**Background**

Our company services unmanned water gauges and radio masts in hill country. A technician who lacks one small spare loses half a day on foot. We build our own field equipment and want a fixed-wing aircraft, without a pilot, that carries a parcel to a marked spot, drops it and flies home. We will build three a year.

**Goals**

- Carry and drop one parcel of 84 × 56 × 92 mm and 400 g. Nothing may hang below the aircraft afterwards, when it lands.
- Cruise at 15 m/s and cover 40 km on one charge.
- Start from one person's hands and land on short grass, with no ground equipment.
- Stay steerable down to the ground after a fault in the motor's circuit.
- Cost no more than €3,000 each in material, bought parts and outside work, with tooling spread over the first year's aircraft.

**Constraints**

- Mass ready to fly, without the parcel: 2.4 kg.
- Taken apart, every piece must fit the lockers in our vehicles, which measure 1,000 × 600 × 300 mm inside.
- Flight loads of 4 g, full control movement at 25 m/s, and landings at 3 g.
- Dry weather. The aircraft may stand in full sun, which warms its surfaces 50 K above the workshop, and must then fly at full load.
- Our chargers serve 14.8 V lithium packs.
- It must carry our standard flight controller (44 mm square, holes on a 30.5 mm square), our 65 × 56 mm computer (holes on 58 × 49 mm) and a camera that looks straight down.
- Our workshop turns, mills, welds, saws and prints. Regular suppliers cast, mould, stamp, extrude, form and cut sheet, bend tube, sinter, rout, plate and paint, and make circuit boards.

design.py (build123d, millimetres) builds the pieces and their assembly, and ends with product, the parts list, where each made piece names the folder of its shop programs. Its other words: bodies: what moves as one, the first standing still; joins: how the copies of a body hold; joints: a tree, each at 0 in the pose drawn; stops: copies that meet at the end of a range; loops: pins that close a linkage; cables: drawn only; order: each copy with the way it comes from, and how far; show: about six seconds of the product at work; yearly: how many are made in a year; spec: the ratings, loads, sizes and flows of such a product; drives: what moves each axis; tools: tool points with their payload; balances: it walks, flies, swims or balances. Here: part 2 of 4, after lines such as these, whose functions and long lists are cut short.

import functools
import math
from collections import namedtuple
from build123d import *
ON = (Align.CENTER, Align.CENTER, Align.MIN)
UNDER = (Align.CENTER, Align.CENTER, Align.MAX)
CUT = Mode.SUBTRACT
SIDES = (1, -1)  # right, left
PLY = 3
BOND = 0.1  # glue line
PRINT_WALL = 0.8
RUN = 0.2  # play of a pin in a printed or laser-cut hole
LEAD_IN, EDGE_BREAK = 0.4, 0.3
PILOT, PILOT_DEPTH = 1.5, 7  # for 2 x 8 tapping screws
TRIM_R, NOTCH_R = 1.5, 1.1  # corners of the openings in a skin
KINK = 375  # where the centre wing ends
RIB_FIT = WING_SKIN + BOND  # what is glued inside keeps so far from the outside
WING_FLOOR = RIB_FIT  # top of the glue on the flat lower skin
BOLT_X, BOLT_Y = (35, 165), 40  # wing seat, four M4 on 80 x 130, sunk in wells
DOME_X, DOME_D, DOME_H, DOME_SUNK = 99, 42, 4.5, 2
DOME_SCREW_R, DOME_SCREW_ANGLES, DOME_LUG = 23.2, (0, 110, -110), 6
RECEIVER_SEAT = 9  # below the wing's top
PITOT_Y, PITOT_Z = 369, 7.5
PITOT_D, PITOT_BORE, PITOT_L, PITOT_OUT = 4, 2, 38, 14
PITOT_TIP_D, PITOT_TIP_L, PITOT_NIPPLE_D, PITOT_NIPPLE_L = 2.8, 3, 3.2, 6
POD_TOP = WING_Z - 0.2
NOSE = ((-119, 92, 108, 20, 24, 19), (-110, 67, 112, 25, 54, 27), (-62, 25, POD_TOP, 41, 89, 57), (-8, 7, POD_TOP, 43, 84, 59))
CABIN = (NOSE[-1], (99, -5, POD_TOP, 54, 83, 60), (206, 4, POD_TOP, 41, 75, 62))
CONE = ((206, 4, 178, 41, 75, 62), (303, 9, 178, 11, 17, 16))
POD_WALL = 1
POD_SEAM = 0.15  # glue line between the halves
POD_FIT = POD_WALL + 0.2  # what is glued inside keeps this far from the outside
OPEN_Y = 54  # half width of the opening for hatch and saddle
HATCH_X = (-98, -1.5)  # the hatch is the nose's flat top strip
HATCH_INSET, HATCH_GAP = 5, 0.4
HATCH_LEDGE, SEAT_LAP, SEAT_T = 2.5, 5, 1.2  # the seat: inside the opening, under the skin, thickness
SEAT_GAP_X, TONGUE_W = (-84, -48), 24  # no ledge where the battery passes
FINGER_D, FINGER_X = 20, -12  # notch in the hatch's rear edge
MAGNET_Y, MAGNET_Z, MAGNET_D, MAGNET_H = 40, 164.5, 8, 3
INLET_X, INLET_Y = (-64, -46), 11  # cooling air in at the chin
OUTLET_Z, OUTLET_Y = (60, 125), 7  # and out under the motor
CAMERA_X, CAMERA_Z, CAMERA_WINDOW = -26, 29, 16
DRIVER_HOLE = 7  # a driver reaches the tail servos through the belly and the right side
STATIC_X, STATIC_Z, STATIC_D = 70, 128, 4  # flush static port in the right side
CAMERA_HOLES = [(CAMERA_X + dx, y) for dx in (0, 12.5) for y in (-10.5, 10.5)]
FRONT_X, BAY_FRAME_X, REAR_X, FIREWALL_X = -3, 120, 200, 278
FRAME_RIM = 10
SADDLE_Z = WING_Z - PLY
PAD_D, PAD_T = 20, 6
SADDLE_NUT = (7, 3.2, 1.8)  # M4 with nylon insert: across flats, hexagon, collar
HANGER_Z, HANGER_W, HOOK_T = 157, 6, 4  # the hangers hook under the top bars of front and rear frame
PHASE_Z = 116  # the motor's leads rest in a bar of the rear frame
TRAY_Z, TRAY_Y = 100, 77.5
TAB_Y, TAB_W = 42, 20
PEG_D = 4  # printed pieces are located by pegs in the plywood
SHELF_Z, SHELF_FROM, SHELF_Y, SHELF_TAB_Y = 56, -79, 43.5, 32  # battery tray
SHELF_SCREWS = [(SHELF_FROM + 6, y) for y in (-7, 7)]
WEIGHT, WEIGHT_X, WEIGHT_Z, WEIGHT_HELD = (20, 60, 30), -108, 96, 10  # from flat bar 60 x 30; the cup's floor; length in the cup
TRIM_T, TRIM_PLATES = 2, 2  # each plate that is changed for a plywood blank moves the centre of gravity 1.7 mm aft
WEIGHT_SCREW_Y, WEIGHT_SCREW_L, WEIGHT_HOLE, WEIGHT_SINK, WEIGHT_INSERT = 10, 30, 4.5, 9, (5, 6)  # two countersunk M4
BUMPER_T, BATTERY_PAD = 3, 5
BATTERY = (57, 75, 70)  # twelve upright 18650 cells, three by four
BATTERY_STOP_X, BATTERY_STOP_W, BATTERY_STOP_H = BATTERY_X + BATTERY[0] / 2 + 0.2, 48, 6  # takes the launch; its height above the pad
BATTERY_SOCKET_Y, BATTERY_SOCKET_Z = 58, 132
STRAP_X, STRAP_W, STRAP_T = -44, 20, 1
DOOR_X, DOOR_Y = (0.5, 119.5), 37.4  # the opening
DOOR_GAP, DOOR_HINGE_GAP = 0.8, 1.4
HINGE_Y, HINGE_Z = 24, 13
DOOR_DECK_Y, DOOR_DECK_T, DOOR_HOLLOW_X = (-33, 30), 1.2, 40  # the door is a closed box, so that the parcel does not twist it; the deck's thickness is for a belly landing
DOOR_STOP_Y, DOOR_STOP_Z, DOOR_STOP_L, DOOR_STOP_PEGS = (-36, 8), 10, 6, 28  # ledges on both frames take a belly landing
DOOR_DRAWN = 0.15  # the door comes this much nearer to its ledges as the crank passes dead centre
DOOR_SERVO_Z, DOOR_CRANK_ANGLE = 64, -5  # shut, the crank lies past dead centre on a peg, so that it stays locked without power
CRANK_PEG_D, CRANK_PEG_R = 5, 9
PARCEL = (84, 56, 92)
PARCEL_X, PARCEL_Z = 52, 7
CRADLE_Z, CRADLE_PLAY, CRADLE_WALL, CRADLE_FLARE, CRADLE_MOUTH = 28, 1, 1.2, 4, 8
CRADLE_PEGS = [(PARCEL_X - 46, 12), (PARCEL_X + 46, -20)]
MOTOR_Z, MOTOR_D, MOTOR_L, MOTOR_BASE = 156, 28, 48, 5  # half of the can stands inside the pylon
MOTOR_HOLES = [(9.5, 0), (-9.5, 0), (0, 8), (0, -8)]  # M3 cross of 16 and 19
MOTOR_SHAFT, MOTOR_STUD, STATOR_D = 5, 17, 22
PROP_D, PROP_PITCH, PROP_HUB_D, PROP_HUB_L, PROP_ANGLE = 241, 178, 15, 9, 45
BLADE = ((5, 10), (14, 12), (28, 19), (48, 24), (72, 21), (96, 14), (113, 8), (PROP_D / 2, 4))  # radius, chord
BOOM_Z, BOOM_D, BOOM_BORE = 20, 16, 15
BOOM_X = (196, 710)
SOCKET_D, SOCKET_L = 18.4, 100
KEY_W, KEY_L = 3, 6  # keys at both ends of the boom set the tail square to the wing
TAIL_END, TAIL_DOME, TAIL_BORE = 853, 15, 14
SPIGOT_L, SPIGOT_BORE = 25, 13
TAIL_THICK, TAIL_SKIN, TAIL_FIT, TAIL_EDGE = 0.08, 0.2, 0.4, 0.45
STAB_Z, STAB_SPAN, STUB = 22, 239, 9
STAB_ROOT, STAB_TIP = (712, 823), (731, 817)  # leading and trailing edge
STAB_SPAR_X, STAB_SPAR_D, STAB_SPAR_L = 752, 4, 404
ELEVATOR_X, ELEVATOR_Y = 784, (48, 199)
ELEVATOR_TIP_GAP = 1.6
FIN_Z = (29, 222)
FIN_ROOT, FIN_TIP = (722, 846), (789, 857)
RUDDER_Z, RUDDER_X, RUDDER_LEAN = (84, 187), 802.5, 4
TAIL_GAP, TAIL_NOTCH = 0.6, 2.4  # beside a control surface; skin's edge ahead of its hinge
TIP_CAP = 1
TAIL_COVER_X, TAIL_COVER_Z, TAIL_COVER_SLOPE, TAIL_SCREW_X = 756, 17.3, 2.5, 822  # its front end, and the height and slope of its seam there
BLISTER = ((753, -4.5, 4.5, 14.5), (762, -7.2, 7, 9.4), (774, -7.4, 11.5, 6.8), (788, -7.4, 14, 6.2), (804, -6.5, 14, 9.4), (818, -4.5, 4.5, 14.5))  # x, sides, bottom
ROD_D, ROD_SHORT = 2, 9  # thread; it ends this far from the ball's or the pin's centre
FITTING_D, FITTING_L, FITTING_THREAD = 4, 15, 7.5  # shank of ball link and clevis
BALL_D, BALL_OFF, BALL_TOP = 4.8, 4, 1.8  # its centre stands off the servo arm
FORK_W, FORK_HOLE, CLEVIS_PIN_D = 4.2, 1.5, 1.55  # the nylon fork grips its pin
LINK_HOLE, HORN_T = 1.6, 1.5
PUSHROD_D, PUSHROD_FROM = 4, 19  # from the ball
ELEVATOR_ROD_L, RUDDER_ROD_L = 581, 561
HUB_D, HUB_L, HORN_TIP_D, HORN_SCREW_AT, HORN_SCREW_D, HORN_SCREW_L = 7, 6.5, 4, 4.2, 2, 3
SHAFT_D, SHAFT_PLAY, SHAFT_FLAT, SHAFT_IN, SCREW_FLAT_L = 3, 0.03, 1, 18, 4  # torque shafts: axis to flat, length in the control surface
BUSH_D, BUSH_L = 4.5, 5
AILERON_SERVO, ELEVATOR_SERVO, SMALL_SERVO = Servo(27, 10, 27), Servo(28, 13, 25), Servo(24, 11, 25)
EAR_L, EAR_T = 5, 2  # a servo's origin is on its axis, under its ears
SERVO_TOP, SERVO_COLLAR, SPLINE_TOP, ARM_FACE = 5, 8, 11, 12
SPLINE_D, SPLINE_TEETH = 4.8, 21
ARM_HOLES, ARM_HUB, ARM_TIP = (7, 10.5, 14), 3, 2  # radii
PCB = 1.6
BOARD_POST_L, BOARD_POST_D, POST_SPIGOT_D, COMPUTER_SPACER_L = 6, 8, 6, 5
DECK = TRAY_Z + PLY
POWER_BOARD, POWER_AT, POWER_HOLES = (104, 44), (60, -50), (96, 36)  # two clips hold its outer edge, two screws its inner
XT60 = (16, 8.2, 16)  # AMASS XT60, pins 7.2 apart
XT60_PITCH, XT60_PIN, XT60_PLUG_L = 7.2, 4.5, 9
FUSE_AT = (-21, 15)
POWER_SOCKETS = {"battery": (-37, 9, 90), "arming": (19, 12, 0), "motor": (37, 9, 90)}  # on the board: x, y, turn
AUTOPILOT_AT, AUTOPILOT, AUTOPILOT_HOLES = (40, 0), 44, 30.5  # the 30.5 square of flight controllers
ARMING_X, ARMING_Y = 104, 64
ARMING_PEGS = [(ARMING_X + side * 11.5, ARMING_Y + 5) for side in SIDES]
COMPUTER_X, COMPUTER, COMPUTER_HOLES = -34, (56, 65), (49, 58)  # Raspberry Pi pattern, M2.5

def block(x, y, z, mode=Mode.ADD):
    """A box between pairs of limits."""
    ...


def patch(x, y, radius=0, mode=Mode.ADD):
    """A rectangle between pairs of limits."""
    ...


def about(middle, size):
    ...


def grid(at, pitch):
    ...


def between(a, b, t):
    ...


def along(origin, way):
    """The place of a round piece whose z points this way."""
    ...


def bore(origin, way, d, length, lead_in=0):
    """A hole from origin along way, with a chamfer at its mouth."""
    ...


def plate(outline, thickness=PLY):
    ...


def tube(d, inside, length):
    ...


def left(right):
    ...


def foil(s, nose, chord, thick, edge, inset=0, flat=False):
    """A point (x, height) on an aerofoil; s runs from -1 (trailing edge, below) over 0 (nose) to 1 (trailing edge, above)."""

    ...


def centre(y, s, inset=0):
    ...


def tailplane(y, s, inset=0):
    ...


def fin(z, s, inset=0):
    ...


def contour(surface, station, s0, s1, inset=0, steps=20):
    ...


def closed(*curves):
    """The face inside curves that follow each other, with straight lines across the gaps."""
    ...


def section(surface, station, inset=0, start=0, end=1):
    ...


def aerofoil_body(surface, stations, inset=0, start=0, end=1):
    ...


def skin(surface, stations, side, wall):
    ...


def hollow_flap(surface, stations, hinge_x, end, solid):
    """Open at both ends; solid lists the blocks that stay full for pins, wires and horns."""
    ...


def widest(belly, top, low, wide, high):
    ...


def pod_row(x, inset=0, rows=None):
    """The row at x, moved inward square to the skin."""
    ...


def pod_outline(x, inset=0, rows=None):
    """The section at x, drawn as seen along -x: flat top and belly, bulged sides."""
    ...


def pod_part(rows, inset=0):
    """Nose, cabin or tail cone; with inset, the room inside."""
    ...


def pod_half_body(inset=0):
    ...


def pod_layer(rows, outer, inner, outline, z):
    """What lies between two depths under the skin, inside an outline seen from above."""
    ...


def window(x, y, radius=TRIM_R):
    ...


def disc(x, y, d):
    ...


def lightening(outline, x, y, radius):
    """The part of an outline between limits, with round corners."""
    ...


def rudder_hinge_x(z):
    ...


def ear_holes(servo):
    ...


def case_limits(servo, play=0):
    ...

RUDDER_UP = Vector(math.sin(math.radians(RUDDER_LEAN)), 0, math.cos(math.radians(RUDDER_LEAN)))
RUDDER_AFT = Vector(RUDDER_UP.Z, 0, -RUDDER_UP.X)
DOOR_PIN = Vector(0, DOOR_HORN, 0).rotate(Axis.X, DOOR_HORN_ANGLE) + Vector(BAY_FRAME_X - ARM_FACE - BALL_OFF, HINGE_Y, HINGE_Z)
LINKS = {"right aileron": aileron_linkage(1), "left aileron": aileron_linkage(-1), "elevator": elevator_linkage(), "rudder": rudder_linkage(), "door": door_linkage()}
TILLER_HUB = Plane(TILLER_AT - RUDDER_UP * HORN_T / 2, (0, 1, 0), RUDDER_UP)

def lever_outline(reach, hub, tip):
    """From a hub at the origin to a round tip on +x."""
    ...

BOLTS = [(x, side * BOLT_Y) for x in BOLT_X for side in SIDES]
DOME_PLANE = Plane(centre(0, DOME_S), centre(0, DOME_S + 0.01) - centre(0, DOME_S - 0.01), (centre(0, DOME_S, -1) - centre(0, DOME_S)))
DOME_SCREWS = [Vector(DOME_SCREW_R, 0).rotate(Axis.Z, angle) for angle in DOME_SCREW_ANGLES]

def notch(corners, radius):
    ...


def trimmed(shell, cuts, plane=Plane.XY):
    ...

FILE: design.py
def make_antenna_seat():
    """A cup on three legs, in the dome's tilted frame."""
    with BuildPart() as seat:
        with Locations((0, 0, -DOME_SUNK)):
            Cylinder(DOME_D / 2 - 0.5, RECEIVER_SEAT + 1 - DOME_SUNK, align=UNDER)
            with Locations(*DOME_SCREWS):
                Cylinder(DOME_LUG / 2, 30, align=UNDER)
            Cylinder(DOME_D / 2 - 1.5, RECEIVER_SEAT - DOME_SUNK, align=UNDER, mode=CUT)
        for at in DOME_SCREWS:
            bore(at - Vector(0, 0, DOME_SUNK), (0, 0, -1), PILOT, PILOT_DEPTH)
        bore((0, 15.5, 0), (0, 0, -1), 6, 15)  # the receiver's lead
        split(bisect_by=Plane(DOME_PLANE.location.inverse() * Pos(0, 0, WING_FLOOR)))
    return seat.part


def make_pitot_holder():
    with BuildPart() as holder:
        add(aerofoil_body(centre, (PITOT_Y - 5, KINK - PLY), RIB_FIT, 0.03, 0.28))
        bore((0, PITOT_Y, PITOT_Z), (1, 0, 0), PITOT_D + BOND, 20)
        block((-1, 2.4), about(PITOT_Y, 20), (0, 20), CUT)
    return holder.part


PITOT_PROFILE = [(PITOT_TIP_D / 2, 0), (PITOT_D / 2, PITOT_TIP_L), (PITOT_D / 2, PITOT_L - PITOT_NIPPLE_L - 1), (PITOT_NIPPLE_D / 2, PITOT_L - PITOT_NIPPLE_L), (PITOT_NIPPLE_D / 2, PITOT_L)]


def make_pitot_probe():
    with BuildPart() as probe:
        with BuildSketch(Plane.XZ):
            Polygon((PITOT_BORE / 2, 0), *PITOT_PROFILE, (PITOT_BORE / 2, PITOT_L), align=None)
        revolve(axis=Axis.Z)
    return probe.part


# ================================================================ tail
# Tailplane pieces lie about z = 0, so that one piece, turned over, serves both sides.
STAB_ENDS, FIN_ENDS = (STUB + BOND, STAB_SPAN - TIP_CAP - BOND), (FIN_Z[0] + BOND, FIN_Z[1] - TIP_CAP - BOND)
ELEVATOR_BAY = (ELEVATOR_Y[0] - TAIL_GAP, ELEVATOR_Y[1] + ELEVATOR_TIP_GAP)
RUDDER_BAY = (RUDDER_Z[0] - TAIL_GAP, RUDDER_Z[1] + TAIL_GAP)
TAIL_WEB_AHEAD = 4.2  # the hinge web's rear face, ahead of the hinge line
TAIL_PIN_D, TAIL_PIN_IN = 1.5, 9


def tailplane_cuts():
    return [window((ELEVATOR_X - TAIL_NOTCH, STAB_ROOT[1] + 6), ELEVATOR_BAY, NOTCH_R)]


def fin_cuts():
    return [notch([*((rudder_hinge_x(z) - TAIL_NOTCH, z) for z in RUDDER_BAY[::-1]), *((FIN_TIP[1] + 6, z) for z in RUDDER_BAY)], NOTCH_R)]


@functools.cache
def make_tailplane_skin_a():
    """Upper right and lower left."""
    return trimmed(skin(tailplane, STAB_ENDS, 1, TAIL_SKIN), tailplane_cuts())


def make_tailplane_skin_b():
    """Upper left and lower right."""
    return left(make_tailplane_skin_a())


@functools.cache
def make_right_fin_skin():
    return trimmed(skin(fin, FIN_ENDS, 1, TAIL_SKIN), fin_cuts(), Plane.XZ)


def make_left_fin_skin():
    return left(make_right_fin_skin())


def strut(plane, x0, x1, stations, width):
    """A web that runs from x0 to x1 along the span; x is its rear face."""
    with BuildPart() as part:
        with BuildSketch(plane):
            Polygon((x0 - width, stations[0]), (x0, stations[0]), (x1, stations[1]), (x1 - width, stations[1]), align=None)
        extrude(amount=10, both=True)
    return part.part


@functools.cache
def make_tailplane_frame():
    """Ribs, nose strip and hinge web under the skins."""
    ends, whole, depth = (STUB, STAB_SPAN - TIP_CAP), (700, 830), (-10, 10)
    web_x, spar_end, root_rib = ELEVATOR_X - TAIL_WEB_AHEAD, STAB_SPAR_L / 2, (STUB, STUB + 1.5)
    with BuildPart() as frame:
        for y in (root_rib, (ELEVATOR_BAY[0] - 2.5, ELEVATOR_BAY[0]), (ELEVATOR_BAY[1], spar_end), (ends[1] - 1, ends[1])):
            block(whole, y, depth)
        block((whole[0], web_x), about(sum(ELEVATOR_BAY) / 2, 1), depth)
        block((web_x - 0.5, ELEVATOR_X + 2.5), (ELEVATOR_BAY[1], ELEVATOR_BAY[1] + 5), depth)
        add(strut(Plane.XY, web_x, web_x, ends, PRINT_WALL))
        add(strut(Plane.XY, *(tailplane(y, 0).X + 2.6 for y in ends), ends, 3))
        add(aerofoil_body(tailplane, (ends[0] - 1, ends[1] + 1), TAIL_FIT, 0.12, 0.98), mode=Mode.INTERSECT)
        add(aerofoil_body(tailplane, (ends[1], STAB_SPAN)))
        bore((STAB_SPAR_X, STUB, 0), (0, 1, 0), STAB_SPAR_D + BOND, spar_end, LEAD_IN)
        # The spar is glued in the root rib and slides in the others, so that warm skins can grow along it
        bore((STAB_SPAR_X, root_rib[1], 0), (0, 1, 0), STAB_SPAR_D + RUN, spar_end - root_rib[1])
        bore((ELEVATOR_X, ELEVATOR_BAY[1], 0), (0, 1, 0), TAIL_PIN_D + BOND, 6)
        bore((ELEVATOR_X, STUB, 0), (0, 1, 0), SHAFT_D + RUN, ELEVATOR_Y[0] - STUB, 0.3)
    return frame.part


def shaft_seat(plane, depth):
    """The D-shaped hole in which a control surface is glued on its shaft; plane: z along the hinge, x the way of the flat."""
    with BuildPart() as seat:
        with BuildSketch(Plane.XY.offset(-1)):
            Circle((SHAFT_D + BOND) / 2)
            patch((SHAFT_FLAT + BOND / 2, SHAFT_D), about(0, 2 * SHAFT_D), mode=CUT)
        extrude(amount=depth + 1)
        Cone(SHAFT_D / 2 + LEAD_IN, SHAFT_FLAT, 1, align=ON)
    return plane * seat.part


@functools.cache
def make_elevator():
    x = ELEVATOR_X
    solid = [((770, x + 2.6), about(ELEVATOR_Y[0], 2 * SHAFT_IN + 3), (-5, 5)), ((770, x + 1.8), about(ELEVATOR_Y[1], 2 * TAIL_PIN_IN + 3), (-5, 5))]
    with BuildPart() as elevator:
        add(hollow_flap(tailplane, ELEVATOR_Y, lambda y: x, 0.95, solid))
        add(shaft_seat(Plane((x, ELEVATOR_Y[0], 0), (-1, 0, 0), (0, 1, 0)), SHAFT_IN + 0.5), mode=CUT)
        bore((x, ELEVATOR_Y[1], 0), (0, -1, 0), TAIL_PIN_D + RUN, TAIL_PIN_IN + 0.5, 0.3)
    return elevator.part


def make_rudder():
    foot, top = (Vector(rudder_hinge_x(z), 0, z) for z in RUDDER_Z)
    solid = [((790, foot.X + 3.6), (-6, 6), about(RUDDER_Z[0], 2 * SHAFT_IN + 3)), ((790, top.X + 1.8), (-6, 6), about(RUDDER_Z[1], 2 * TAIL_PIN_IN + 3))]
    with BuildPart() as rudder:
        add(hollow_flap(fin, RUDDER_Z, rudder_hinge_x, 0.95, solid))
        add(shaft_seat(Plane(foot, RUDDER_AFT, RUDDER_UP), SHAFT_IN + 0.5), mode=CUT)
        bore(top + RUDDER_UP, -RUDDER_UP, TAIL_PIN_D + RUN, TAIL_PIN_IN + 1.5)
    return rudder.part


TAIL_SEAM = Plane(Location((TAIL_COVER_X, 0, TAIL_COVER_Z), (0, -TAIL_COVER_SLOPE, 0)))
TAIL_SCREW = TAIL_SEAM * Pos(TAIL_SCREW_X - TAIL_COVER_X, 0, 0)
TAIL_SCREW_SEAT = 1.5
RUDDER_BUSH = TILLER_HUB.origin + RUDDER_UP * (HUB_L + BOND)


def cone_body(hollow=False):
    """The boom's end with its spigot, or the room inside."""
    r, spigot, start, shoulder = BOOM_D / 2, BOOM_BORE / 2 - BOND, BOOM_X[1] - SPIGOT_L, TAIL_END - TAIL_DOME
    with BuildPart() as cone:
        with BuildSketch(Plane.XY.offset(BOOM_Z)):
            with BuildLine():
                if hollow:
                    Polyline((TAIL_END - 1.5, 0), (start, 0), (start, SPIGOT_BORE / 2), (BOOM_X[1] + 2, SPIGOT_BORE / 2), (BOOM_X[1] + 6, TAIL_BORE / 2), (shoulder, TAIL_BORE / 2))
                    EllipticalCenterArc((shoulder, 0), TAIL_DOME - 1.5, TAIL_BORE / 2, start_angle=0, arc_size=90)
                else:
                    Polyline((TAIL_END, 0), (start, 0), (start, spigot - 0.3), (start + 1, spigot), (BOOM_X[1], spigot), (BOOM_X[1], r), (shoulder, r))
                    EllipticalCenterArc((shoulder, 0), TAIL_DOME, r, start_angle=0, arc_size=90)
            make_face()
        revolve(axis=Axis((0, 0, BOOM_Z), (1, 0, 0)))
    return cone.part


def under_seam(play=0):
    with BuildPart() as room:
        with Locations(TAIL_SEAM), Locations((play, 0, 0)):
            Box(120, 40, 30, align=(Align.MIN, Align.CENTER, Align.MAX))
    return room.part


def tail_cone():
    """The boom's end with the roots of tailplane and fin, and the seats of the three bushes."""
    inside = HUB_L / 2 + BOND
    with BuildPart() as cone:
        add(cone_body())
        extrude(Pos(0, 0, STAB_Z) * section(tailplane, STUB), 2 * STUB, dir=(0, -1, 0))
        extrude(section(fin, FIN_Z[0]), 4, dir=(0, 0, -1))
        add(cone_body(hollow=True), mode=CUT)
        add(under_seam(), mode=CUT)
        block((BOOM_X[1] - KEY_L + RUN, BOOM_X[1] + 1), about(0, KEY_W - BOND), (BOOM_Z - BOOM_D / 2 + 0.2, BOOM_Z - TAIL_BORE / 2))
        for side in SIDES:
            with Locations(along((ELEVATOR_X, side * inside, STAB_Z), (0, side, 0))):
                Cylinder(BUSH_D / 2 + BOND / 2 + PRINT_WALL, STUB - inside - 0.5, align=ON)
            bore((ELEVATOR_X, side * STUB, STAB_Z), (0, -side, 0), BUSH_D + BOND, BUSH_L, 0.2)
        with Locations(along(RUDDER_BUSH, RUDDER_UP)):
            Cylinder(HUB_D / 2, BUSH_L + 2, align=ON)
        bore(RUDDER_BUSH, RUDDER_UP, BUSH_D + BOND, BUSH_L, 0.3)
        with Locations(TAIL_SCREW):
            Cylinder(2.5, PILOT_DEPTH, align=ON)
        bore(TAIL_SCREW.position, TAIL_SEAM.z_dir, PILOT, PILOT_DEPTH + 0.5)
        bore((STAB_SPAR_X, -STUB, STAB_Z), (0, 1, 0), STAB_SPAR_D + BOND, 2 * STUB)
        bore((ELEVATOR_X, -STUB, STAB_Z), (0, 1, 0), SHAFT_D + 2 * RUN, 2 * STUB)
    return cone.part


def blister(inset=0):
    with BuildPart() as body:
        loft([Plane.YZ.offset(x) * window((y0 + inset, y1 - inset), (bottom + inset, STAB_Z + 4 - inset), 4 - inset) for x, y0, y1, bottom in BLISTER])
    return body.part


def make_tail_cover():
    """A tongue goes into the cone in front; one screw holds the rear."""
    with BuildPart() as tongue:
        with BuildSketch(Plane.YZ.offset(TAIL_COVER_X - 3)), Locations((0, BOOM_Z)):
            Circle(TAIL_BORE / 2 - BOND)
            Circle(TAIL_BORE / 2 - BOND - PRINT_WALL, mode=CUT)
        extrude(amount=6)
        block((TAIL_COVER_X + 1, TAIL_COVER_X + 3), about(1.5, 3), (BOOM_Z - TAIL_BORE / 2 - 1, BOOM_Z - TAIL_BORE / 2 + 0.6))
        block(about(TAIL_COVER_X, 10), about(1.5, 4), (0, BOOM_Z), Mode.INTERSECT)
    with BuildPart() as cover:
        add([cone_body(), blister()])
        add([cone_body(hollow=True), blister(PRINT_WALL)], mode=CUT)
        with Locations(TAIL_SCREW):
            Cylinder(3.1, TAIL_SCREW.position.Z - BOOM_Z + TAIL_BORE / 2 + 0.1, align=UNDER)
        add(under_seam(RUN), mode=Mode.INTERSECT)
        add(tongue.part)
        bore(TAIL_SCREW.position, -TAIL_SEAM.z_dir, 2.3, TAIL_SCREW_SEAT)
        bore(TAIL_SCREW.position - TAIL_SEAM.z_dir * TAIL_SCREW_SEAT, -TAIL_SEAM.z_dir, 4.4, BOOM_D)
    return cover.part


def make_fin_frame():
    """The boom's end, with the fin's ribs and webs."""
    ends, whole, width = (FIN_Z[0], FIN_Z[1] - TIP_CAP), (700, 870), (-10, 10)
    web_x = lambda z: rudder_hinge_x(z) - TAIL_WEB_AHEAD
    middle, spar = sum(RUDDER_Z) / 2, (ends[0], RUDDER_BAY[1] + 0.5)
    with BuildPart() as frame:
        for z in ((ends[0], ends[0] + 1.5), (RUDDER_BAY[0] - 1, RUDDER_BAY[0]), (RUDDER_BAY[1], RUDDER_BAY[1] + 1), (ends[1] - 1, ends[1])):
            block(whole, width, z)
        block((whole[0], web_x(middle) - 0.3), width, about(middle, 1))
        for z in ((RUDDER_BAY[0] - 5, RUDDER_BAY[0]), (RUDDER_BAY[1], RUDDER_BAY[1] + 5)):
            block((web_x(z[0]) - 0.3, rudder_hinge_x(z[1]) + 2.5), width, z)
        for z in ((RUDDER_BAY[0] - 2.5, RUDDER_BAY[0]), (RUDDER_BAY[1], RUDDER_BAY[1] + 2.5)):  # these ribs stand free behind the hinge
            block((rudder_hinge_x(z[0]), whole[1]), width, z)
        add(strut(Plane.XZ, *(web_x(z) for z in ends), ends, PRINT_WALL))
        add(strut(Plane.XZ, *(fin(z, 0.5).X for z in spar), spar, 1.2))
        add(strut(Plane.XZ, *(fin(z, 0).X + 2.8 for z in ends), ends, 3))
        add(aerofoil_body(fin, (ends[0] - 1, ends[1] + 1), TAIL_FIT, 0.12, 0.98), mode=Mode.INTERSECT)
        add(aerofoil_body(fin, (ends[1], FIN_Z[1])))
        add(tail_cone())
        bore(RUDDER_BUSH, RUDDER_UP, SHAFT_D + RUN, RUDDER_Z[0] - RUDDER_BUSH.Z + 1)
        bore((rudder_hinge_x(RUDDER_Z[1]), 0, RUDDER_Z[1]), RUDDER_UP, TAIL_PIN_D + BOND, 7)
    return frame.part


def make_boom():
    """x points down; both ends are notched there for a key."""
    length = BOOM_X[1] - BOOM_X[0]
    with BuildPart() as boom:
        add(tube(BOOM_D, BOOM_BORE, length))
        for end in (0, length):
            block((0, BOOM_D), about(0, KEY_W), about(end, 2 * KEY_L), CUT)
    return boom.part


def make_tail_spar():
    return tube(STAB_SPAR_D, STAB_SPAR_D - 1, STAB_SPAR_L)


def make_boom_socket():
    """z runs aft from the shoulder that the boom stops on; the flange lies against the rear frame, and keys clock socket and boom."""
    with BuildPart() as socket:
        with Locations((0, 0, -1.5)):
            Cylinder(SOCKET_D / 2, SOCKET_L + 1.5, align=ON)
        chamfer(socket.edges().filter_by(GeomType.CIRCLE), 0.3)
        with Locations((0, 0, REAR_X + PLY - BOOM_X[0])):
            Cylinder(SOCKET_D / 2 + 3.5, 2, align=ON)
        block((-SOCKET_D / 2 - KEY_W, 0), about(0, KEY_W), (REAR_X - BOOM_X[0], REAR_X + PLY - BOOM_X[0]))
        bore((0, 0, SOCKET_L), (0, 0, -1), BOOM_D + 2 * BOND, SOCKET_L, 0.3)
        block((TAIL_BORE / 2, BOOM_D / 2 + 0.5), about(0, KEY_W - BOND), (0, KEY_L - RUN))
        bore((0, 0, 0), (0, 0, -1), BOOM_BORE, 2)
    return socket.part


# ================================================================ pod
OPEN_END = REAR_X + PLY + 0.3
ARMING_Z = DECK + XT60[1] / 2


def top_opening(play=0, end=OPEN_END):
    """Hatch and saddle share one opening, whose edge follows the flat top strip."""
    stations = [between(HATCH_X[0] + play, CABIN[0][0], k / 5) for k in range(6)]
    with BuildSketch() as outline:
        with BuildLine():
            for side in SIDES:
                edge = Spline(*((x, side * (pod_row(x)[5] - HATCH_INSET - play)) for x in stations))
                Polyline(edge @ 1, (end, side * (OPEN_Y - play)))
            Line((end, OPEN_Y - play), (end, play - OPEN_Y))
            Line(*((stations[0], side * (pod_row(stations[0])[5] - HATCH_INSET - play)) for side in SIDES))
        make_face()
        fillet(outline.vertices().group_by(Axis.X)[0], 5 - play)
        if not play:
            fillet(outline.vertices().group_by(Axis.X)[-1], 2)
    return outline.face()


def chin_cuts():
    return [window(INLET_X, about(0, 2 * INLET_Y), 5), disc(CAMERA_X, 0, CAMERA_WINDOW)]


def belly_cuts():
    return [window(DOOR_X, about(0, 2 * DOOR_Y)), *chin_cuts()]


def rear_cuts():
    """In y and z."""
    return [disc(0, MOTOR_Z, MOTOR_D + 2), disc(0, BOOM_Z, BOOM_D + 0.4), window(about(0, 2 * OUTLET_Y), OUTLET_Z, 5)]


def arming_window():
    """In x and z."""
    return window(about(ARMING_X, XT60[0] + 1.4), about(ARMING_Z, XT60[1] + 1.4))


def side_driver_holes():
    """In x and z, before the elevator servo's ear screws and arm screw."""
    case = LINKS["elevator"].case
    return [disc(at.X, at.Z, DRIVER_HOLE) for at in (case.from_local_coords((x, 0, 0)) for x in (0, *ear_holes(ELEVATOR_SERVO)))]


def static_hole():
    """In x and z."""
    return disc(STATIC_X, STATIC_Z, STATIC_D + 0.6)


def belly_driver_hole():
    """Under the rudder servo's arm screw; it drains the pod too."""
    at = LINKS["rudder"].arm.origin - RUDDER_UP * LINKS["rudder"].arm.origin.Z
    return disc(at.X, at.Y, DRIVER_HOLE)


REAR_CUT_DEPTH = 4


@functools.cache
def pod_shell():
    with BuildPart() as shell:
        add(pod_half_body())
        split(bisect_by=Plane((0, POD_SEAM / 2, 0), z_dir=(0, 1, 0)))
        add(pod_half_body(POD_WALL), mode=CUT)
        extrude(Plane.XY.offset(115) * top_opening(), 70, dir=(0, 0, 1), mode=CUT)
        for cut in belly_cuts():
            extrude(Plane.XY.offset(-5) * cut, 50, dir=(0, 0, 1), mode=CUT)
        for cut in rear_cuts():
            extrude(Plane.YZ.offset(CONE[1][0] - REAR_CUT_DEPTH) * cut, 10, dir=(1, 0, 0), mode=CUT)
    return shell.part


def make_right_pod_half():
    with BuildPart() as half:
        add(pod_shell())
        for cut in (arming_window(), static_hole(), *side_driver_holes()):
            extrude(Plane.XZ * cut, 100, dir=(0, 1, 0), mode=CUT)
        extrude(belly_driver_hole(), 10, dir=(0, 0, 1), mode=CUT)
    return half.part


def make_left_pod_half():
    return left(pod_shell())


def nose_top_plane(x):
    """On the nose's top at x: x aft along the slope, z outward."""
    a, b = (Vector(v, 0, pod_row(v)[2]) for v in (x, x + 0.5))
    return Plane(a, b - a, (b - a).cross(Vector(0, 1, 0)))


def make_hatch_seat():
    """Glued under the edge of the opening; the hatch lies on its ledges."""
    end = CABIN[0][0] - 1
    with BuildSketch() as gaps:
        patch(SEAT_GAP_X, about(0, 2 * OPEN_Y))
        patch((NOSE[0][0], SEAT_GAP_X[0]), about(0, TONGUE_W + 2))
        add(top_opening(-BOND), mode=Mode.INTERSECT)
    with BuildSketch() as outline:
        add(top_opening(-SEAT_LAP))
        patch((NOSE[0][0], end), about(0, 4 * OPEN_Y), mode=Mode.INTERSECT)
        add([top_opening(HATCH_LEDGE), gaps.sketch], mode=CUT)
    return pod_layer(NOSE, POD_FIT, POD_FIT + SEAT_T, outline.face(), (WEIGHT_Z + WEIGHT[2] / 2 + 3, 185))

def make_hatch():
    """A tongue goes under the seat in front; two magnets hold the rear on the front frame."""
    outline, under = top_opening(HATCH_GAP, HATCH_X[1]), -POD_FIT - SEAT_T - 0.4
    with BuildPart() as tongue:
        block((-5, 8), about(0, TONGUE_W), (under - 1.2, under))
        block((2, 8), about(0, TONGUE_W), (under, -0.7))
    with BuildPart() as hatch:
        add([pod_layer(rows, 0, POD_FIT, outline, (115, 185)) for rows in (NOSE, CABIN)])
        add(nose_top_plane(HATCH_X[0]) * tongue.part)
        with BuildSketch(Plane.XY.offset(POD_TOP + 1)):
            patch((FINGER_X - FINGER_D / 2, FINGER_D), about(0, FINGER_D), FINGER_D / 2 - 1)
        extrude(amount=-10, mode=CUT)
        for side in SIDES:
            block((FRONT_X - BOND - MAGNET_H - 1, FRONT_X - BOND), about(side * MAGNET_Y, 11), (MAGNET_Z - 5.5, POD_TOP - 1.4))
            block((FRONT_X - 1, HATCH_X[1]), about(side * MAGNET_Y, 11), (SADDLE_Z, POD_TOP - 1.4))
            bore((FRONT_X - BOND, side * MAGNET_Y, MAGNET_Z), (-1, 0, 0), MAGNET_D + BOND, MAGNET_H, 0.3)
    return hatch.part


def make_door():
    ends = (DOOR_X[0] + DOOR_GAP, DOOR_X[1] - DOOR_GAP)
    with BuildPart() as fittings:
        block(ends, DOOR_DECK_Y, (-2, PARCEL_Z))  # the parcel stands on this deck
        for x in ((DOOR_HOLLOW_X, DOOR_PIN.X - 1), (DOOR_PIN.X + 1, BAY_FRAME_X - DOOR_STOP_L)):
            for y in ((DOOR_DECK_Y[0] + 1, -0.5), (0.5, DOOR_DECK_Y[1] - 1)):
                block(x, y, (-2, PARCEL_Z - DOOR_DECK_T), CUT)
                for at in {x[0] + 4.5, x[1] - 4.5}:  # the powder comes out here
                    bore((at, sum(y) / 2 - 8, PARCEL_Z), (0, 0, -1), 4.5, DOOR_DECK_T)
        for x in ((ends[0], FRONT_X + PLY + DOOR_STOP_L - 1), (BAY_FRAME_X - DOOR_STOP_L + 1, ends[1])):  # these ribs meet the ledges
            block(x, (DOOR_STOP_Y[0] + 1, DOOR_STOP_Y[1]), (-2, DOOR_STOP_Z - DOOR_DRAWN))
        for x in ((FRONT_X + PLY + 0.3, 7), (BAY_FRAME_X - 7, BAY_FRAME_X - 0.3)):  # knuckles
            with BuildSketch(Plane.YZ.offset(max(x[0], ends[0]))):
                Polygon((HINGE_Y - 12, -2), (HINGE_Y + 3, -2), (HINGE_Y + 3, HINGE_Z), (HINGE_Y - 3, HINGE_Z), align=None)
            extrude(amount=min(x[1], ends[1]) - max(x[0], ends[0]))
            with Locations(along((x[0], HINGE_Y, HINGE_Z), (1, 0, 0))):
                Cylinder(3.5, x[1] - x[0], align=ON)
            bore((x[0], HINGE_Y, HINGE_Z), (1, 0, 0), 2 + RUN, x[1] - x[0], 0.3)
        with BuildSketch(Plane.YZ.offset(DOOR_PIN.X - HORN_T / 2)):  # horn
            Polygon((DOOR_PIN.Y - 14, -2), (DOOR_PIN.Y + 10, -2), (DOOR_PIN.Y + 2.8, DOOR_PIN.Z), (DOOR_PIN.Y - 2.8, DOOR_PIN.Z), align=None)
            with Locations((DOOR_PIN.Y, DOOR_PIN.Z)):
                Circle(3)
                Circle((CLEVIS_PIN_D + RUN) / 2, mode=CUT)
        extrude(amount=HORN_T)
        add(pod_part(CABIN, POD_WALL / 2), mode=Mode.INTERSECT)
    with BuildPart() as door:
        add(pod_layer(CABIN, 0, POD_FIT, window(ends, (DOOR_GAP - DOOR_Y, DOOR_Y - DOOR_HINGE_GAP)), (-5, 20)))
        add(fittings.part)
    return door.part


DOOR_PEGS = [(y, DOOR_STOP_Z + 5.5) for y in about(sum(DOOR_STOP_Y) / 2, DOOR_STOP_PEGS)]


def peg(origin, way):
    """Goes into a hole in the plywood."""
    with Locations(along(origin, way)):
        Cylinder(PEG_D / 2, PLY - 2 * LEAD_IN, align=ON)
        with Locations((0, 0, PLY - 2 * LEAD_IN)):
            Cone(PEG_D / 2, PEG_D / 2 - LEAD_IN, LEAD_IN, align=ON)


def peg_holes(places):
    with Locations(*places):
        Circle(PEG_D / 2 + BOND, mode=CUT)


def make_door_stop():
    """x = 0 lies on the frame, z = 0 is the ledge."""
    with BuildPart() as stop:
        with BuildSketch(Plane.XZ):
            Polygon((0, 0), (DOOR_STOP_L, 0), (DOOR_STOP_L, 1.5), (1.5, 9), (0, 9), align=None)
        extrude(amount=(DOOR_STOP_Y[1] - DOOR_STOP_Y[0]) / 2, both=True)
        for y, z in DOOR_PEGS:
            peg((0, y - sum(DOOR_STOP_Y) / 2, z - DOOR_STOP_Z), (-1, 0, 0))
    return stop.part


def make_chin_strip():
    """Joins the pod's halves under the nose, and carries the camera and the battery tray's front."""
    with BuildPart() as posts:
        with Locations(*CAMERA_HOLES):
            Cylinder(2.2, CAMERA_Z, align=ON)
        block((-16, FRONT_X - 5.5), (-6, 6), (0, 17))
        block((SHELF_FROM + 2, SHELF_FROM + 10), (-12, 12), (0, SHELF_Z))
        add(pod_part(NOSE, POD_FIT + 0.4), mode=Mode.INTERSECT)
        block((-10, FRONT_X), (-6, 6), (11, 17))
    with BuildPart() as strip:
        add(pod_layer(NOSE, POD_FIT, POD_FIT + 0.9, window((-104, -10), (-16, 16), 4), (0, 90)))
        for cut in chin_cuts():
            extrude(cut, 50, dir=(0, 0, 1), mode=CUT)
        add(posts.part)
        for x, y in CAMERA_HOLES:
            bore((x, y, CAMERA_Z), (0, 0, -1), PILOT, PILOT_DEPTH + 1)
        for x, y in SHELF_SCREWS:
            bore((x, y, SHELF_Z), (0, 0, -1), PILOT, PILOT_DEPTH + 1)
    return strip.part


def make_nose_cup():
    """Joins the pod's halves in the nose's tip, and holds the weight."""
    rear = WEIGHT_X + WEIGHT_HELD
    with BuildPart() as cup:
        block((NOSE[0][0] + 1.8, rear), about(0, WEIGHT[1] + 6), about(WEIGHT_Z, WEIGHT[2] + 5))
        add(pod_part(NOSE, POD_FIT), mode=Mode.INTERSECT)
        block((WEIGHT_X, rear), about(0, WEIGHT[1] + 0.6), about(WEIGHT_Z, WEIGHT[2] + 0.6), CUT)
        for side in SIDES:
            bore((WEIGHT_X, side * WEIGHT_SCREW_Y, WEIGHT_Z), (-1, 0, 0), WEIGHT_INSERT[0], WEIGHT_INSERT[1] + 1)
    return cup.part


def make_nose_weight():
    """x runs aft from its front face."""
    with BuildPart() as weight:
        Box(*WEIGHT, align=(Align.MIN, Align.CENTER, Align.CENTER))
        for side in SIDES:
            bore((WEIGHT[0], side * WEIGHT_SCREW_Y, 0), (-1, 0, 0), WEIGHT_HOLE, WEIGHT[0], (WEIGHT_SINK - WEIGHT_HOLE) / 2)
    return weight.part


def make_trim_plate():
    with BuildSketch() as outline:
        RectangleRounded(*WEIGHT[1:], 2)
        with GridLocations(2 * WEIGHT_SCREW_Y, 0, 2, 1):
            Circle(WEIGHT_HOLE / 2, mode=CUT)
    return plate(outline.sketch, TRIM_T)


def make_battery_bumper():
    return plate(window(about(0, WEIGHT[1]), about(0, WEIGHT[2]), 2), BUMPER_T)


def make_servo_mount():
    """Joins the pod's halves behind the door, and carries the elevator and rudder servos."""
    elevator, rudder = LINKS["elevator"], LINKS["rudder"]
    with BuildPart() as wall:
        holes = ear_holes(ELEVATOR_SERVO)
        block((holes[1] - 4, holes[0] + 4), (-30, ELEVATOR_SERVO.width / 2 - 1), (-PILOT_DEPTH, 0))
        block(*case_limits(ELEVATOR_SERVO, 0.25), (-PILOT_DEPTH, 0), CUT)
        for x in holes:
            bore((x, 0, 0), (0, 0, -1), PILOT, PILOT_DEPTH)
    with BuildPart() as posts:  # the rudder servo hangs head down
        for x in ear_holes(SMALL_SERVO):
            way = math.copysign(1, x)
            block((x - way * (EAR_L / 2 - 0.3), x + way * 2.8), (-4, 4), (EAR_T, 40))
            bore((x, 0, EAR_T), (0, 0, 1), PILOT, PILOT_DEPTH)
    with BuildPart() as uprights:
        add(elevator.case * wall.part)
        add(rudder.case * posts.part)
        add(pod_part(CABIN, POD_FIT + 0.5), mode=Mode.INTERSECT)
    with BuildPart() as mount:
        add(pod_layer(CABIN, POD_FIT, POD_FIT + 1.3, window((BAY_FRAME_X + PLY, REAR_X), (elevator.case.origin.Y - PILOT_DEPTH - 1, 20), 0), (-5, 20)))
        add(uprights.part)
        bore(rudder.arm.origin, -RUDDER_UP, DRIVER_HOLE, 30)  # a driver reaches the arm's screw
    return mount.part


def make_cradle():
    """Guides the parcel in through a flared mouth, and out again; pegged and glued under the avionics tray."""
    x, y = about(PARCEL_X, PARCEL[0] + 2 * CRADLE_PLAY), about(0, PARCEL[1] + 2 * CRADLE_PLAY)
    ring = lambda z, out: Plane.XY.offset(z) * window((x[0] - out, x[1] + out), (y[0] - out, y[1] + out), 1.8 + out)
    windows = (CRADLE_Z + CRADLE_MOUTH + 6, TRAY_Z - 12)
    with BuildPart() as cradle:
        for wall, mode in ((CRADLE_WALL, Mode.ADD), (0, CUT)):
            loft([ring(CRADLE_Z, wall + CRADLE_FLARE), ring(CRADLE_Z + CRADLE_MOUTH, wall), ring(TRAY_Z, wall)], ruled=True, mode=mode)
        with BuildSketch(Plane.XZ):
            for limits in ((x[0] + 9, PARCEL_X - 4), (PARCEL_X + 4, x[1] - 9)):
                patch(limits, windows, 6)
        extrude(amount=40, both=True, mode=CUT)
        with BuildSketch(Plane.YZ):
            patch((y[0] + 9, y[1] - 9), windows, 6)
        extrude(amount=BAY_FRAME_X, mode=CUT)
        for at in CRADLE_PEGS:
            with Locations((*at, TRAY_Z)):
                Cylinder(PEG_D / 2 + 0.7, 6, align=UNDER)
            peg((*at, TRAY_Z), (0, 0, 1))
    return cradle.part


# ---------------------------------------------------------------- frames, drawn in y and z, and trays
def frame_ring(x, bands):
    """A frame cut to the pod's inside at x, open between each pair of heights, and notched for the saddle."""
    row, rim = pod_row(x, POD_FIT), FRAME_RIM
    with BuildSketch() as room:
        side = (row[3] - rim * 0.6, row[1] + rim), (row[4] - rim, widest(*row[1:])), (row[5] - rim * 0.6, row[2] - rim)
        with BuildLine():
            for way in SIDES:
                ThreePointArc(*((way * y, z) for y, z in side))
            for y, z in side[::2]:
                Line((y, z), (-y, z))
        make_face()
    with BuildSketch() as ring:
        add(pod_outline(x, POD_FIT))
        patch(about(0, 2 * OPEN_Y + 1), (SADDLE_Z, 180), mode=CUT)
        for band in bands:
            add(lightening(room.sketch, (-100, 100), band, 5), mode=CUT)
    return ring.sketch


def tab_slots(z, spacing):
    for side in SIDES:
        patch(about(side * spacing, TAB_W + 0.2), (z - BOND, z + PLY + BOND), mode=CUT)


def make_front_frame():
    with BuildSketch() as outline:
        add(frame_ring(FRONT_X, [(22, SHELF_Z - 6), (SHELF_Z + 9, TRAY_Z - 6), (DECK + 6, HANGER_Z)]))
        patch((BATTERY_SOCKET_Y - 10, BATTERY_SOCKET_Y + 12), about(BATTERY_SOCKET_Z, XT60[0] + 12), 3)
        patch(about(BATTERY_SOCKET_Y, XT60[1] + 2 * BOND), about(BATTERY_SOCKET_Z, XT60[0] + 2 * BOND), mode=CUT)
        tab_slots(TRAY_Z, TAB_Y)
        tab_slots(SHELF_Z, SHELF_TAB_Y)
        peg_holes(DOOR_PEGS)
        add(disc(HINGE_Y, HINGE_Z, 2 + BOND), mode=CUT)
        for side in SIDES:
            add(disc(side * MAGNET_Y, MAGNET_Z, MAGNET_D + BOND), mode=CUT)
    return plate(outline.sketch)


def bracket_limits(play=0):
    x, y = case_limits(SMALL_SERVO, 0.25 + play)
    return (x[0] - EAR_L - 1, x[1] + EAR_L + 1), y


def crank_peg():
    """Where the peg stands that touches the side of the door's crank when the door is shut."""
    lean = math.asin((ARM_HUB - ARM_TIP) / ARM_HOLES[-1])
    beside = (ARM_HUB + CRANK_PEG_D / 2 - CRANK_PEG_R * math.sin(lean)) / math.cos(lean)
    return LINKS["door"].arm.from_local_coords((CRANK_PEG_R, beside, 0))


def make_door_servo_bracket():
    """Glued into the bay frame from behind; takes the servo's screws, which plywood would not hold, and stops the crank."""
    (x, y), stop = bracket_limits(), LINKS["door"].case.to_local_coords(crank_peg())
    with BuildPart() as bracket:
        block(x, y, (-PILOT_DEPTH, 0))
        with BuildSketch(Plane.XY.offset(-PLY)):
            patch((x[0] - 3, x[1] + 3), (stop.Y - CRANK_PEG_D, y[1] + 3), 3)
        extrude(amount=-1.5)
        with Locations(stop):
            Cylinder(CRANK_PEG_D / 2, ARM_FACE + PLY, align=UNDER)
        block(*case_limits(SMALL_SERVO, 0.25), (-PILOT_DEPTH, 0), CUT)
        for at in ear_holes(SMALL_SERVO):
            bore((at, 0, 0), (0, 0, -1), PILOT, PILOT_DEPTH)
    return bracket.part


def make_bay_frame():
    with BuildSketch() as outline:
        add(frame_ring(BAY_FRAME_X + PLY, [(21, DOOR_SERVO_Z - 12), (DOOR_SERVO_Z + 16, TRAY_Z - 6), (DECK + 4, SADDLE_Z - 11)]))
        tab_slots(TRAY_Z, TAB_Y)
        add(disc(HINGE_Y, HINGE_Z, 2 + BOND), mode=CUT)
        with Locations((DOOR_PIN.Y, DOOR_SERVO_Z)):
            patch(*bracket_limits(BOND), mode=CUT)
        patch(about(crank_peg().Y, CRANK_PEG_D + 2 * BOND), (DOOR_SERVO_Z, crank_peg().Z + CRANK_PEG_D / 2 + BOND), mode=CUT)
        peg_holes(DOOR_PEGS)
    return plate(outline.sketch)


def make_rear_frame():
    with BuildSketch() as outline:
        add(frame_ring(REAR_X + PLY, [(BOOM_Z + 19, PHASE_Z - 7), (PHASE_Z + 7, HANGER_Z)]))
        patch((-9, 9), about(PHASE_Z, 7), 3, CUT)
        patch((-14, 14), (HANGER_Z - 6, MOTOR_Z + 10), 4, CUT)  # a key reaches the motor's screws
        add(disc(0, BOOM_Z, SOCKET_D + 2 * BOND), mode=CUT)
        patch(about(0, KEY_W + BOND), (BOOM_Z, BOOM_Z + SOCKET_D / 2 + KEY_W + RUN), mode=CUT)
    return plate(outline.sketch)


FIREWALL_WINDOWS = [(38, 84), (92, 134)]  # cooling air and motor leads


def firewall_outline():
    with BuildSketch() as outline:
        add(pod_outline(FIREWALL_X + PLY, POD_FIT))
        add(disc(0, BOOM_Z, SOCKET_D + 2 * BOND), mode=CUT)
        patch((-6.5, 6.5), (0, BOOM_Z), mode=CUT)
    return outline.face()


def firewall_windows():
    return [disc(0, MOTOR_Z, 8), *(window((-14, 14), z, 6) for z in FIREWALL_WINDOWS)]


def make_firewall():
    with BuildSketch() as outline:
        add(firewall_outline())
        add(firewall_windows(), mode=CUT)
        with Locations(*((y, MOTOR_Z + z) for y, z in MOTOR_HOLES)):
            Circle(1.7, mode=CUT)
    return plate(outline.sketch)


def make_pylon_strip():
    """Carries the propeller's thrust from the firewall to the rear frame."""
    with BuildSketch() as outline:
        Polygon((REAR_X + PLY, -24), (FIREWALL_X, -12), (FIREWALL_X, 12), (REAR_X + PLY, 24), align=None)
        patch((REAR_X + 14, FIREWALL_X - 22), (-8, 8), 7, CUT)
    return plate(outline.sketch)


def make_saddle():
    with BuildSketch() as outline:
        patch((HATCH_X[1] + 0.3, REAR_X + PLY), about(0, 2 * (OPEN_Y - BOND)), 2)
        for x, half in (((6, BAY_FRAME_X - 5), 28), ((54, BAY_FRAME_X - 5), OPEN_Y - 11), ((BAY_FRAME_X + PLY + 1, REAR_X - 6), 28)):  # boards, tail servos and the wing's leads come out through these
            patch(x, (-half, half), 4, CUT)
        patch((6, 17), (-36, 0), 4, CUT)
        with Locations(*BOLTS):
            Circle(2.25, mode=CUT)
    return plate(outline.sketch)


def make_wing_hanger():
    """Holds a wing bolt's nut under the saddle, and hooks under a frame, so that the pod does not hang on glue. z = 0 is the saddle's underside."""
    reach, hook = BOLT_X[0] - FRONT_X - PLY, HANGER_Z - SADDLE_Z
    with BuildPart() as hanger:
        Cylinder(PAD_D / 2, PAD_T, align=UNDER)
        chamfer(hanger.edges().group_by(Axis.Z)[0], 3.5)
        with BuildSketch(Plane.XZ):
            Polygon((0, 0), (-reach, 0), (-reach, hook), (-reach - PLY, hook), (-reach - PLY, hook - HOOK_T), (6 - reach, hook - HOOK_T), (-PAD_D / 2 + 3.5, -PAD_T), (0, -PAD_T), align=None)
        extrude(amount=HANGER_W / 2, both=True)
        with BuildSketch(Plane.XZ):
            Polygon((5 - reach, -3), (5 - reach, hook + 1), (-PAD_D / 2 - 6, -5), (-PAD_D / 2 - 6, -3), align=None)
        extrude(amount=HANGER_W, both=True, mode=CUT)
        with BuildSketch(Plane.XY.offset(-PAD_T)):
            RegularPolygon((SADDLE_NUT[0] + BOND) / 2, 6, major_radius=False)
        extrude(amount=SADDLE_NUT[1], mode=CUT)
        bore((0, 0, 0), (0, 0, -1), 4.5, PAD_T, LEAD_IN)
    return hanger.part


BOARD_CLIPS = grid(POWER_AT, POWER_HOLES)[::2]
BOARD_SCREWS = grid(AUTOPILOT_AT, (AUTOPILOT_HOLES,) * 2) + grid(POWER_AT, POWER_HOLES)[1::2]
COMPUTER_SCREWS = grid((COMPUTER_X, 0), COMPUTER_HOLES)


def make_board_post():
    """z = 0 is the tray's top."""
    with BuildPart() as post:
        Cylinder(POST_SPIGOT_D / 2, PLY, align=UNDER)
        chamfer(post.edges().group_by(Axis.Z)[0], LEAD_IN)
        Cylinder(BOARD_POST_D / 2, BOARD_POST_L, align=ON)
        bore((0, 0, BOARD_POST_L), (0, 0, -1), 2.3, BOARD_POST_L + PLY, 0.3)
    return post.part


def make_board_clip():
    """Takes the power board's outer edge, where no driver reaches."""
    edge, lip = (POWER_HOLES[1] - POWER_BOARD[1]) / 2 - 0.3, BOARD_POST_L + PCB + 0.3
    with BuildPart() as clip:
        Cylinder(POST_SPIGOT_D / 2, PLY, align=UNDER)
        chamfer(clip.edges().group_by(Axis.Z)[0], LEAD_IN)
        with BuildSketch(Plane.YZ):
            Polygon((edge - 2, 0), (4, 0), (4, BOARD_POST_L), (edge, BOARD_POST_L), (edge, lip), (edge + 2.2, lip), (edge + 2.8, lip + 0.6), (edge + 2.8, lip + 1.6), (edge - 2, lip + 1.6), align=None)
        extrude(amount=BOARD_POST_D / 2, both=True)
    return clip.part


def make_socket_holder():
    """Bridges the arming socket, and takes the push of its plug on two shoulders. z = 0 is the tray's top."""
    with BuildPart() as holder:
        block(about(0, XT60[0] + 13), (-2, 9), (0, 2))
        block(about(0, XT60[0] + 4), (-2, 9), (0, XT60[1] + 1.6))
        block(about(0, XT60[0] + 2 * BOND), (0, 9), (0, XT60[1] + BOND), CUT)
        block(about(0, XT60[0] - 3), (-2, 0), (0, XT60[1] + BOND), CUT)
        for x, y in ARMING_PEGS:
            peg((x - ARMING_X, y - ARMING_Y, 0), (0, 0, -1))
    return holder.part


def make_avionics_tray():
    with BuildSketch() as outline:
        patch((FRONT_X + PLY, BAY_FRAME_X), (-TRAY_Y, TRAY_Y), 2)
        for side in SIDES:
            patch((FRONT_X, BAY_FRAME_X + PLY), about(side * TAB_Y, TAB_W))
        for x, y in (((20, 56), (-68, -32)), ((64, 100), (-68, -32)), ((32, 48), (-20, 20)), ((8, 52), (64, 72)), ((60, 112), (45, 58)), ((76, 108), (-5, 9))):
            patch(x, y, 3.5, CUT)
        with Locations(*BOARD_SCREWS, *BOARD_CLIPS):
            Circle(POST_SPIGOT_D / 2 + BOND, mode=CUT)
        peg_holes(CRADLE_PEGS + ARMING_PEGS)
    return plate(outline.sketch)


def pod_side(x, z, inset=POD_FIT):
    """Half the width inside the pod."""
    cut = pod_outline(x, inset).intersect(Edge.make_line((0, z), (100, z)))
    return max(corner.X for corner in cut.vertices())


def make_battery_tray():
    """Two screws and two tabs hold it; it comes out through the hatch with the computer under it."""
    edge = [(x, pod_row(x - PLY)[5] - HATCH_INSET - 1) for x in (between(SHELF_FROM, FRONT_X, k / 6) for k in range(7))]
    with BuildSketch() as outline:
        with BuildLine():
            for side in SIDES:
                Spline(*((x, side * y) for x, y in edge))
            for x, y in (edge[0], edge[-1]):
                Line((x, y), (x, -y))
        make_face()
        patch((SHELF_FROM, FRONT_X), (-SHELF_Y, SHELF_Y), mode=Mode.INTERSECT)
        patch(about(BATTERY_STOP_X + PLY / 2, PLY + 2 * BOND), about(0, TAB_W + 2 * BOND), mode=CUT)
        for side in SIDES:
            patch((FRONT_X - 1, FRONT_X + PLY), about(side * SHELF_TAB_Y, TAB_W))
            patch(about(STRAP_X, STRAP_W + 2), about(side * (BATTERY[1] + STRAP_T) / 2, 3), 1, CUT)
        patch((-64, BATTERY_STOP_X - 7), (-14, 14), 6, CUT)
        with Locations(*COMPUTER_SCREWS):
            Circle(1.5, mode=CUT)
        with Locations(*SHELF_SCREWS):
            Circle(1.2, mode=CUT)
    return plate(outline.sketch)


def make_battery_stop():
    """Drawn in y and height above the battery tray."""
    with BuildSketch() as outline:
        patch(about(0, BATTERY_STOP_W), (0, BATTERY_PAD + BATTERY_STOP_H), 2)
        patch(about(0, TAB_W), (-PLY, 1))
    return plate(outline.sketch)


def make_battery_pad():
    with BuildSketch() as outline:
        patch((SHELF_FROM, BATTERY_STOP_X - 1), (-24, 24), 4)
        patch((SHELF_FROM - 5, SHELF_FROM + 10), (-11, 11), 3, CUT)  # round the tray's screws
    return plate(outline.sketch, BATTERY_PAD)


def make_power_board():
    with BuildSketch() as outline:
        RectangleRounded(*POWER_BOARD, 3)
        with Locations(*grid((0, 0), POWER_HOLES)[1::2]):
            Circle(1.6, mode=CUT)
        with Locations(*(Location((x, y), turn) for x, y, turn in POWER_SOCKETS.values())), GridLocations(XT60_PITCH, 0, 2, 1):
            Circle(XT60_PIN / 2, mode=CUT)
        with Locations(FUSE_AT):
            Circle(1.2, mode=CUT)  # the fuse holder's peg
    return plate(outline.sketch, PCB)


# ================================================================ bought units
def make_motor_base():
    with BuildPart() as base:
        with BuildSketch():
            Circle(MOTOR_D / 2)
            with PolarLocations(MOTOR_D / 2, 4, 45):
                Circle(4.5, mode=CUT)
        extrude(amount=MOTOR_BASE)
        Cylinder(5.5, MOTOR_L - 6, align=ON)  # tube that carries the stator and both bearings
        for x, y in MOTOR_HOLES:
            bore((x, y, 0), (0, 0, 1), 3, MOTOR_BASE)
        bore((0, 0, 0), (0, 0, 1), MOTOR_SHAFT + 0.1, MOTOR_L)
    return base.part


def make_motor_windings():
    with BuildPart() as stator:
        with Locations((0, 0, (MOTOR_BASE + MOTOR_L - 5) / 2)):
            Cylinder(STATOR_D / 2, 28)
            Cylinder(STATOR_D / 2 - 1, MOTOR_L - MOTOR_BASE - 9)
            Cylinder(5.5, MOTOR_L, mode=CUT)
            with PolarLocations(STATOR_D / 2 - 1.5, 12):
                Box(5, 0.9, MOTOR_L, mode=CUT)
    return stator.part


def make_motor_bell():
    top = MOTOR_L - 3
    with BuildPart() as bell:
        with BuildSketch(Plane.XZ):
            Polygon((0, 0.5), (MOTOR_SHAFT / 2, 0.5), (MOTOR_SHAFT / 2, top - 2.8), (STATOR_D / 2 + 0.3, top - 2.8), (STATOR_D / 2 + 0.3, MOTOR_BASE + 0.5), (MOTOR_D / 2, MOTOR_BASE + 0.5),
                    (MOTOR_D / 2, top - 1.5), (MOTOR_D / 2 - 1.5, top), (6, top + 1), (6, MOTOR_L), (MOTOR_SHAFT / 2, MOTOR_L), (MOTOR_SHAFT / 2, MOTOR_L + MOTOR_STUD - 0.5),
                    (MOTOR_SHAFT / 2 - 0.5, MOTOR_L + MOTOR_STUD), (0, MOTOR_L + MOTOR_STUD), align=None)
        revolve(axis=Axis.Z)
        with Locations((0, 0, top)), PolarLocations(8.8, 6):
            Cylinder(2.2, 8, mode=CUT)  # air windows
    return bell.part


def make_propeller():
    """A pusher that turns clockwise about its z."""
    sections = []
    for radius, chord in BLADE:
        twist = min(math.atan(PROP_PITCH / (2 * math.pi * radius)), math.radians(34))

        def blade(_, s, inset):
            u, v = foil(s, -0.4 * chord, chord, 0.08 + 1.8 / radius, 0.15, flat=True)
            v -= chord * (0.03 + 0.8 / radius)
            return Vector(radius, u * math.cos(twist) + v * math.sin(twist), PROP_HUB_L / 2 + u * math.sin(twist) - v * math.cos(twist))

        sections.append(closed(contour(blade, radius, -1, 0, steps=6), contour(blade, radius, 0, 1, steps=6)))
    with BuildPart() as one_blade:
        loft(sections)
    with BuildPart() as propeller:
        Cylinder(PROP_HUB_D / 2, PROP_HUB_L, align=ON)
        with PolarLocations(0, 2):
            add(one_blade.part)
        bore((0, 0, 0), (0, 0, 1), MOTOR_SHAFT + 0.1, PROP_HUB_L)
    return propeller.part


def servo_case(servo):
    x, y = case_limits(servo)
    with BuildPart() as case:
        with BuildSketch(Plane.XY.offset(SERVO_TOP)):
            patch(x, y, 0.8)
        extrude(amount=SERVO_COLLAR - SERVO_TOP - servo.height)
        with BuildSketch():
            patch((x[0] - EAR_L, x[1] + EAR_L), y, 1)
            with Locations(*((at, 0) for at in ear_holes(servo))):
                Circle(1.1, mode=CUT)
        extrude(amount=EAR_T)
        Cylinder(servo.width / 2 - 0.5, SERVO_COLLAR, align=ON)
        with Locations((-servo.width / 2 - 0.5, 0, 0)):
            Cylinder(2.5, SERVO_COLLAR - 0.5, align=ON)  # over the last gear
        bore((0, 0, SERVO_COLLAR), (0, 0, -1), SPLINE_D + 0.1, 4)
    return case.part


def make_aileron_servo_case():
    return servo_case(AILERON_SERVO)


def make_elevator_servo_case():
    return servo_case(ELEVATOR_SERVO)


def make_small_servo_case():
    return servo_case(SMALL_SERVO)


def spline_outline():
    with BuildSketch() as teeth:
        Polygon(*(Vector(SPLINE_D / 2 - 0.25 * (k % 2), 0).rotate(Axis.Z, 180 * k / SPLINE_TEETH) for k in range(2 * SPLINE_TEETH)), align=None)
    return teeth.sketch


@functools.cache
def make_servo_output():
    with BuildPart() as output:
        with Locations((0, 0, SERVO_COLLAR - 4)):
            Cylinder(SPLINE_D / 2, 4.3, align=ON)
        extrude(Plane.XY.offset(SERVO_COLLAR) * spline_outline(), SPLINE_TOP - SERVO_COLLAR)
        bore((0, 0, SPLINE_TOP), (0, 0, -1), 2, 5.5)
    return output.part


@functools.cache
def make_servo_arm():
    """Its outer face is z = 0."""
    with BuildPart() as arm:
        extrude(lever_outline(ARM_HOLES[-1], ARM_HUB, ARM_TIP), HORN_T, dir=(0, 0, -1))
        Cylinder(3.6, ARM_FACE - SERVO_COLLAR - 0.5, align=UNDER)
        extrude(Plane.XY.offset(SPLINE_TOP - ARM_FACE) * spline_outline(), -3, mode=CUT)
        bore((0, 0, 0), (0, 0, -1), 2.2, 2)
        for reach in ARM_HOLES:
            bore((reach, 0, 0), (0, 0, -1), LINK_HOLE, HORN_T)
    return arm.part


def fitting_shank(start):
    """Runs along x; the rod screws into its end."""
    with Locations(along((start, 0, 0), (1, 0, 0))):
        Cylinder(FITTING_D / 2, FITTING_L - start, align=ON)
    bore((FITTING_L, 0, 0), (-1, 0, 0), ROD_D, FITTING_THREAD)


def make_ball_link():
    with BuildPart() as link:
        Cylinder(BALL_D / 2 + 1.1, 2.6)
        block((0, 5), about(0, 2.8), about(0, 2.6))
        fitting_shank(4.5)
        Sphere(BALL_D / 2 + 0.01, mode=CUT)
    return link.part


def make_link_ball():
    """Stands on a collar."""
    with BuildPart() as ball:
        Sphere(BALL_D / 2)
        Cylinder(1.7, BALL_OFF, align=UNDER)
        split(bisect_by=Plane.XY.offset(BALL_TOP), keep=Keep.BOTTOM)
        bore((0, 0, BALL_TOP), (0, 0, -1), LINK_HOLE + 0.05, BALL_TOP + BALL_OFF)
    return ball.part


def make_clevis():
    with BuildPart() as clevis:
        with BuildSketch():
            Circle(2.2)
            patch((0, 8.5), about(0, 4.4))
            Circle(FORK_HOLE / 2, mode=CUT)
        extrude(amount=FORK_W / 2, both=True)
        block((-3, 6), (-3, 3), about(0, HORN_T + BOND), CUT)
        fitting_shank(7)
    return clevis.part


def make_clevis_pin():
    with BuildPart() as pin:
        Cylinder(CLEVIS_PIN_D / 2, FORK_W)
        chamfer(pin.edges().group_by(Axis.Z)[0], 0.2)
        with Locations((0, 0, FORK_W / 2)):
            Cylinder(1.3, 0.4, align=ON)
    return pin.part


def make_elevator_rod():
    return tube(PUSHROD_D, ROD_D + BOND, ELEVATOR_ROD_L)
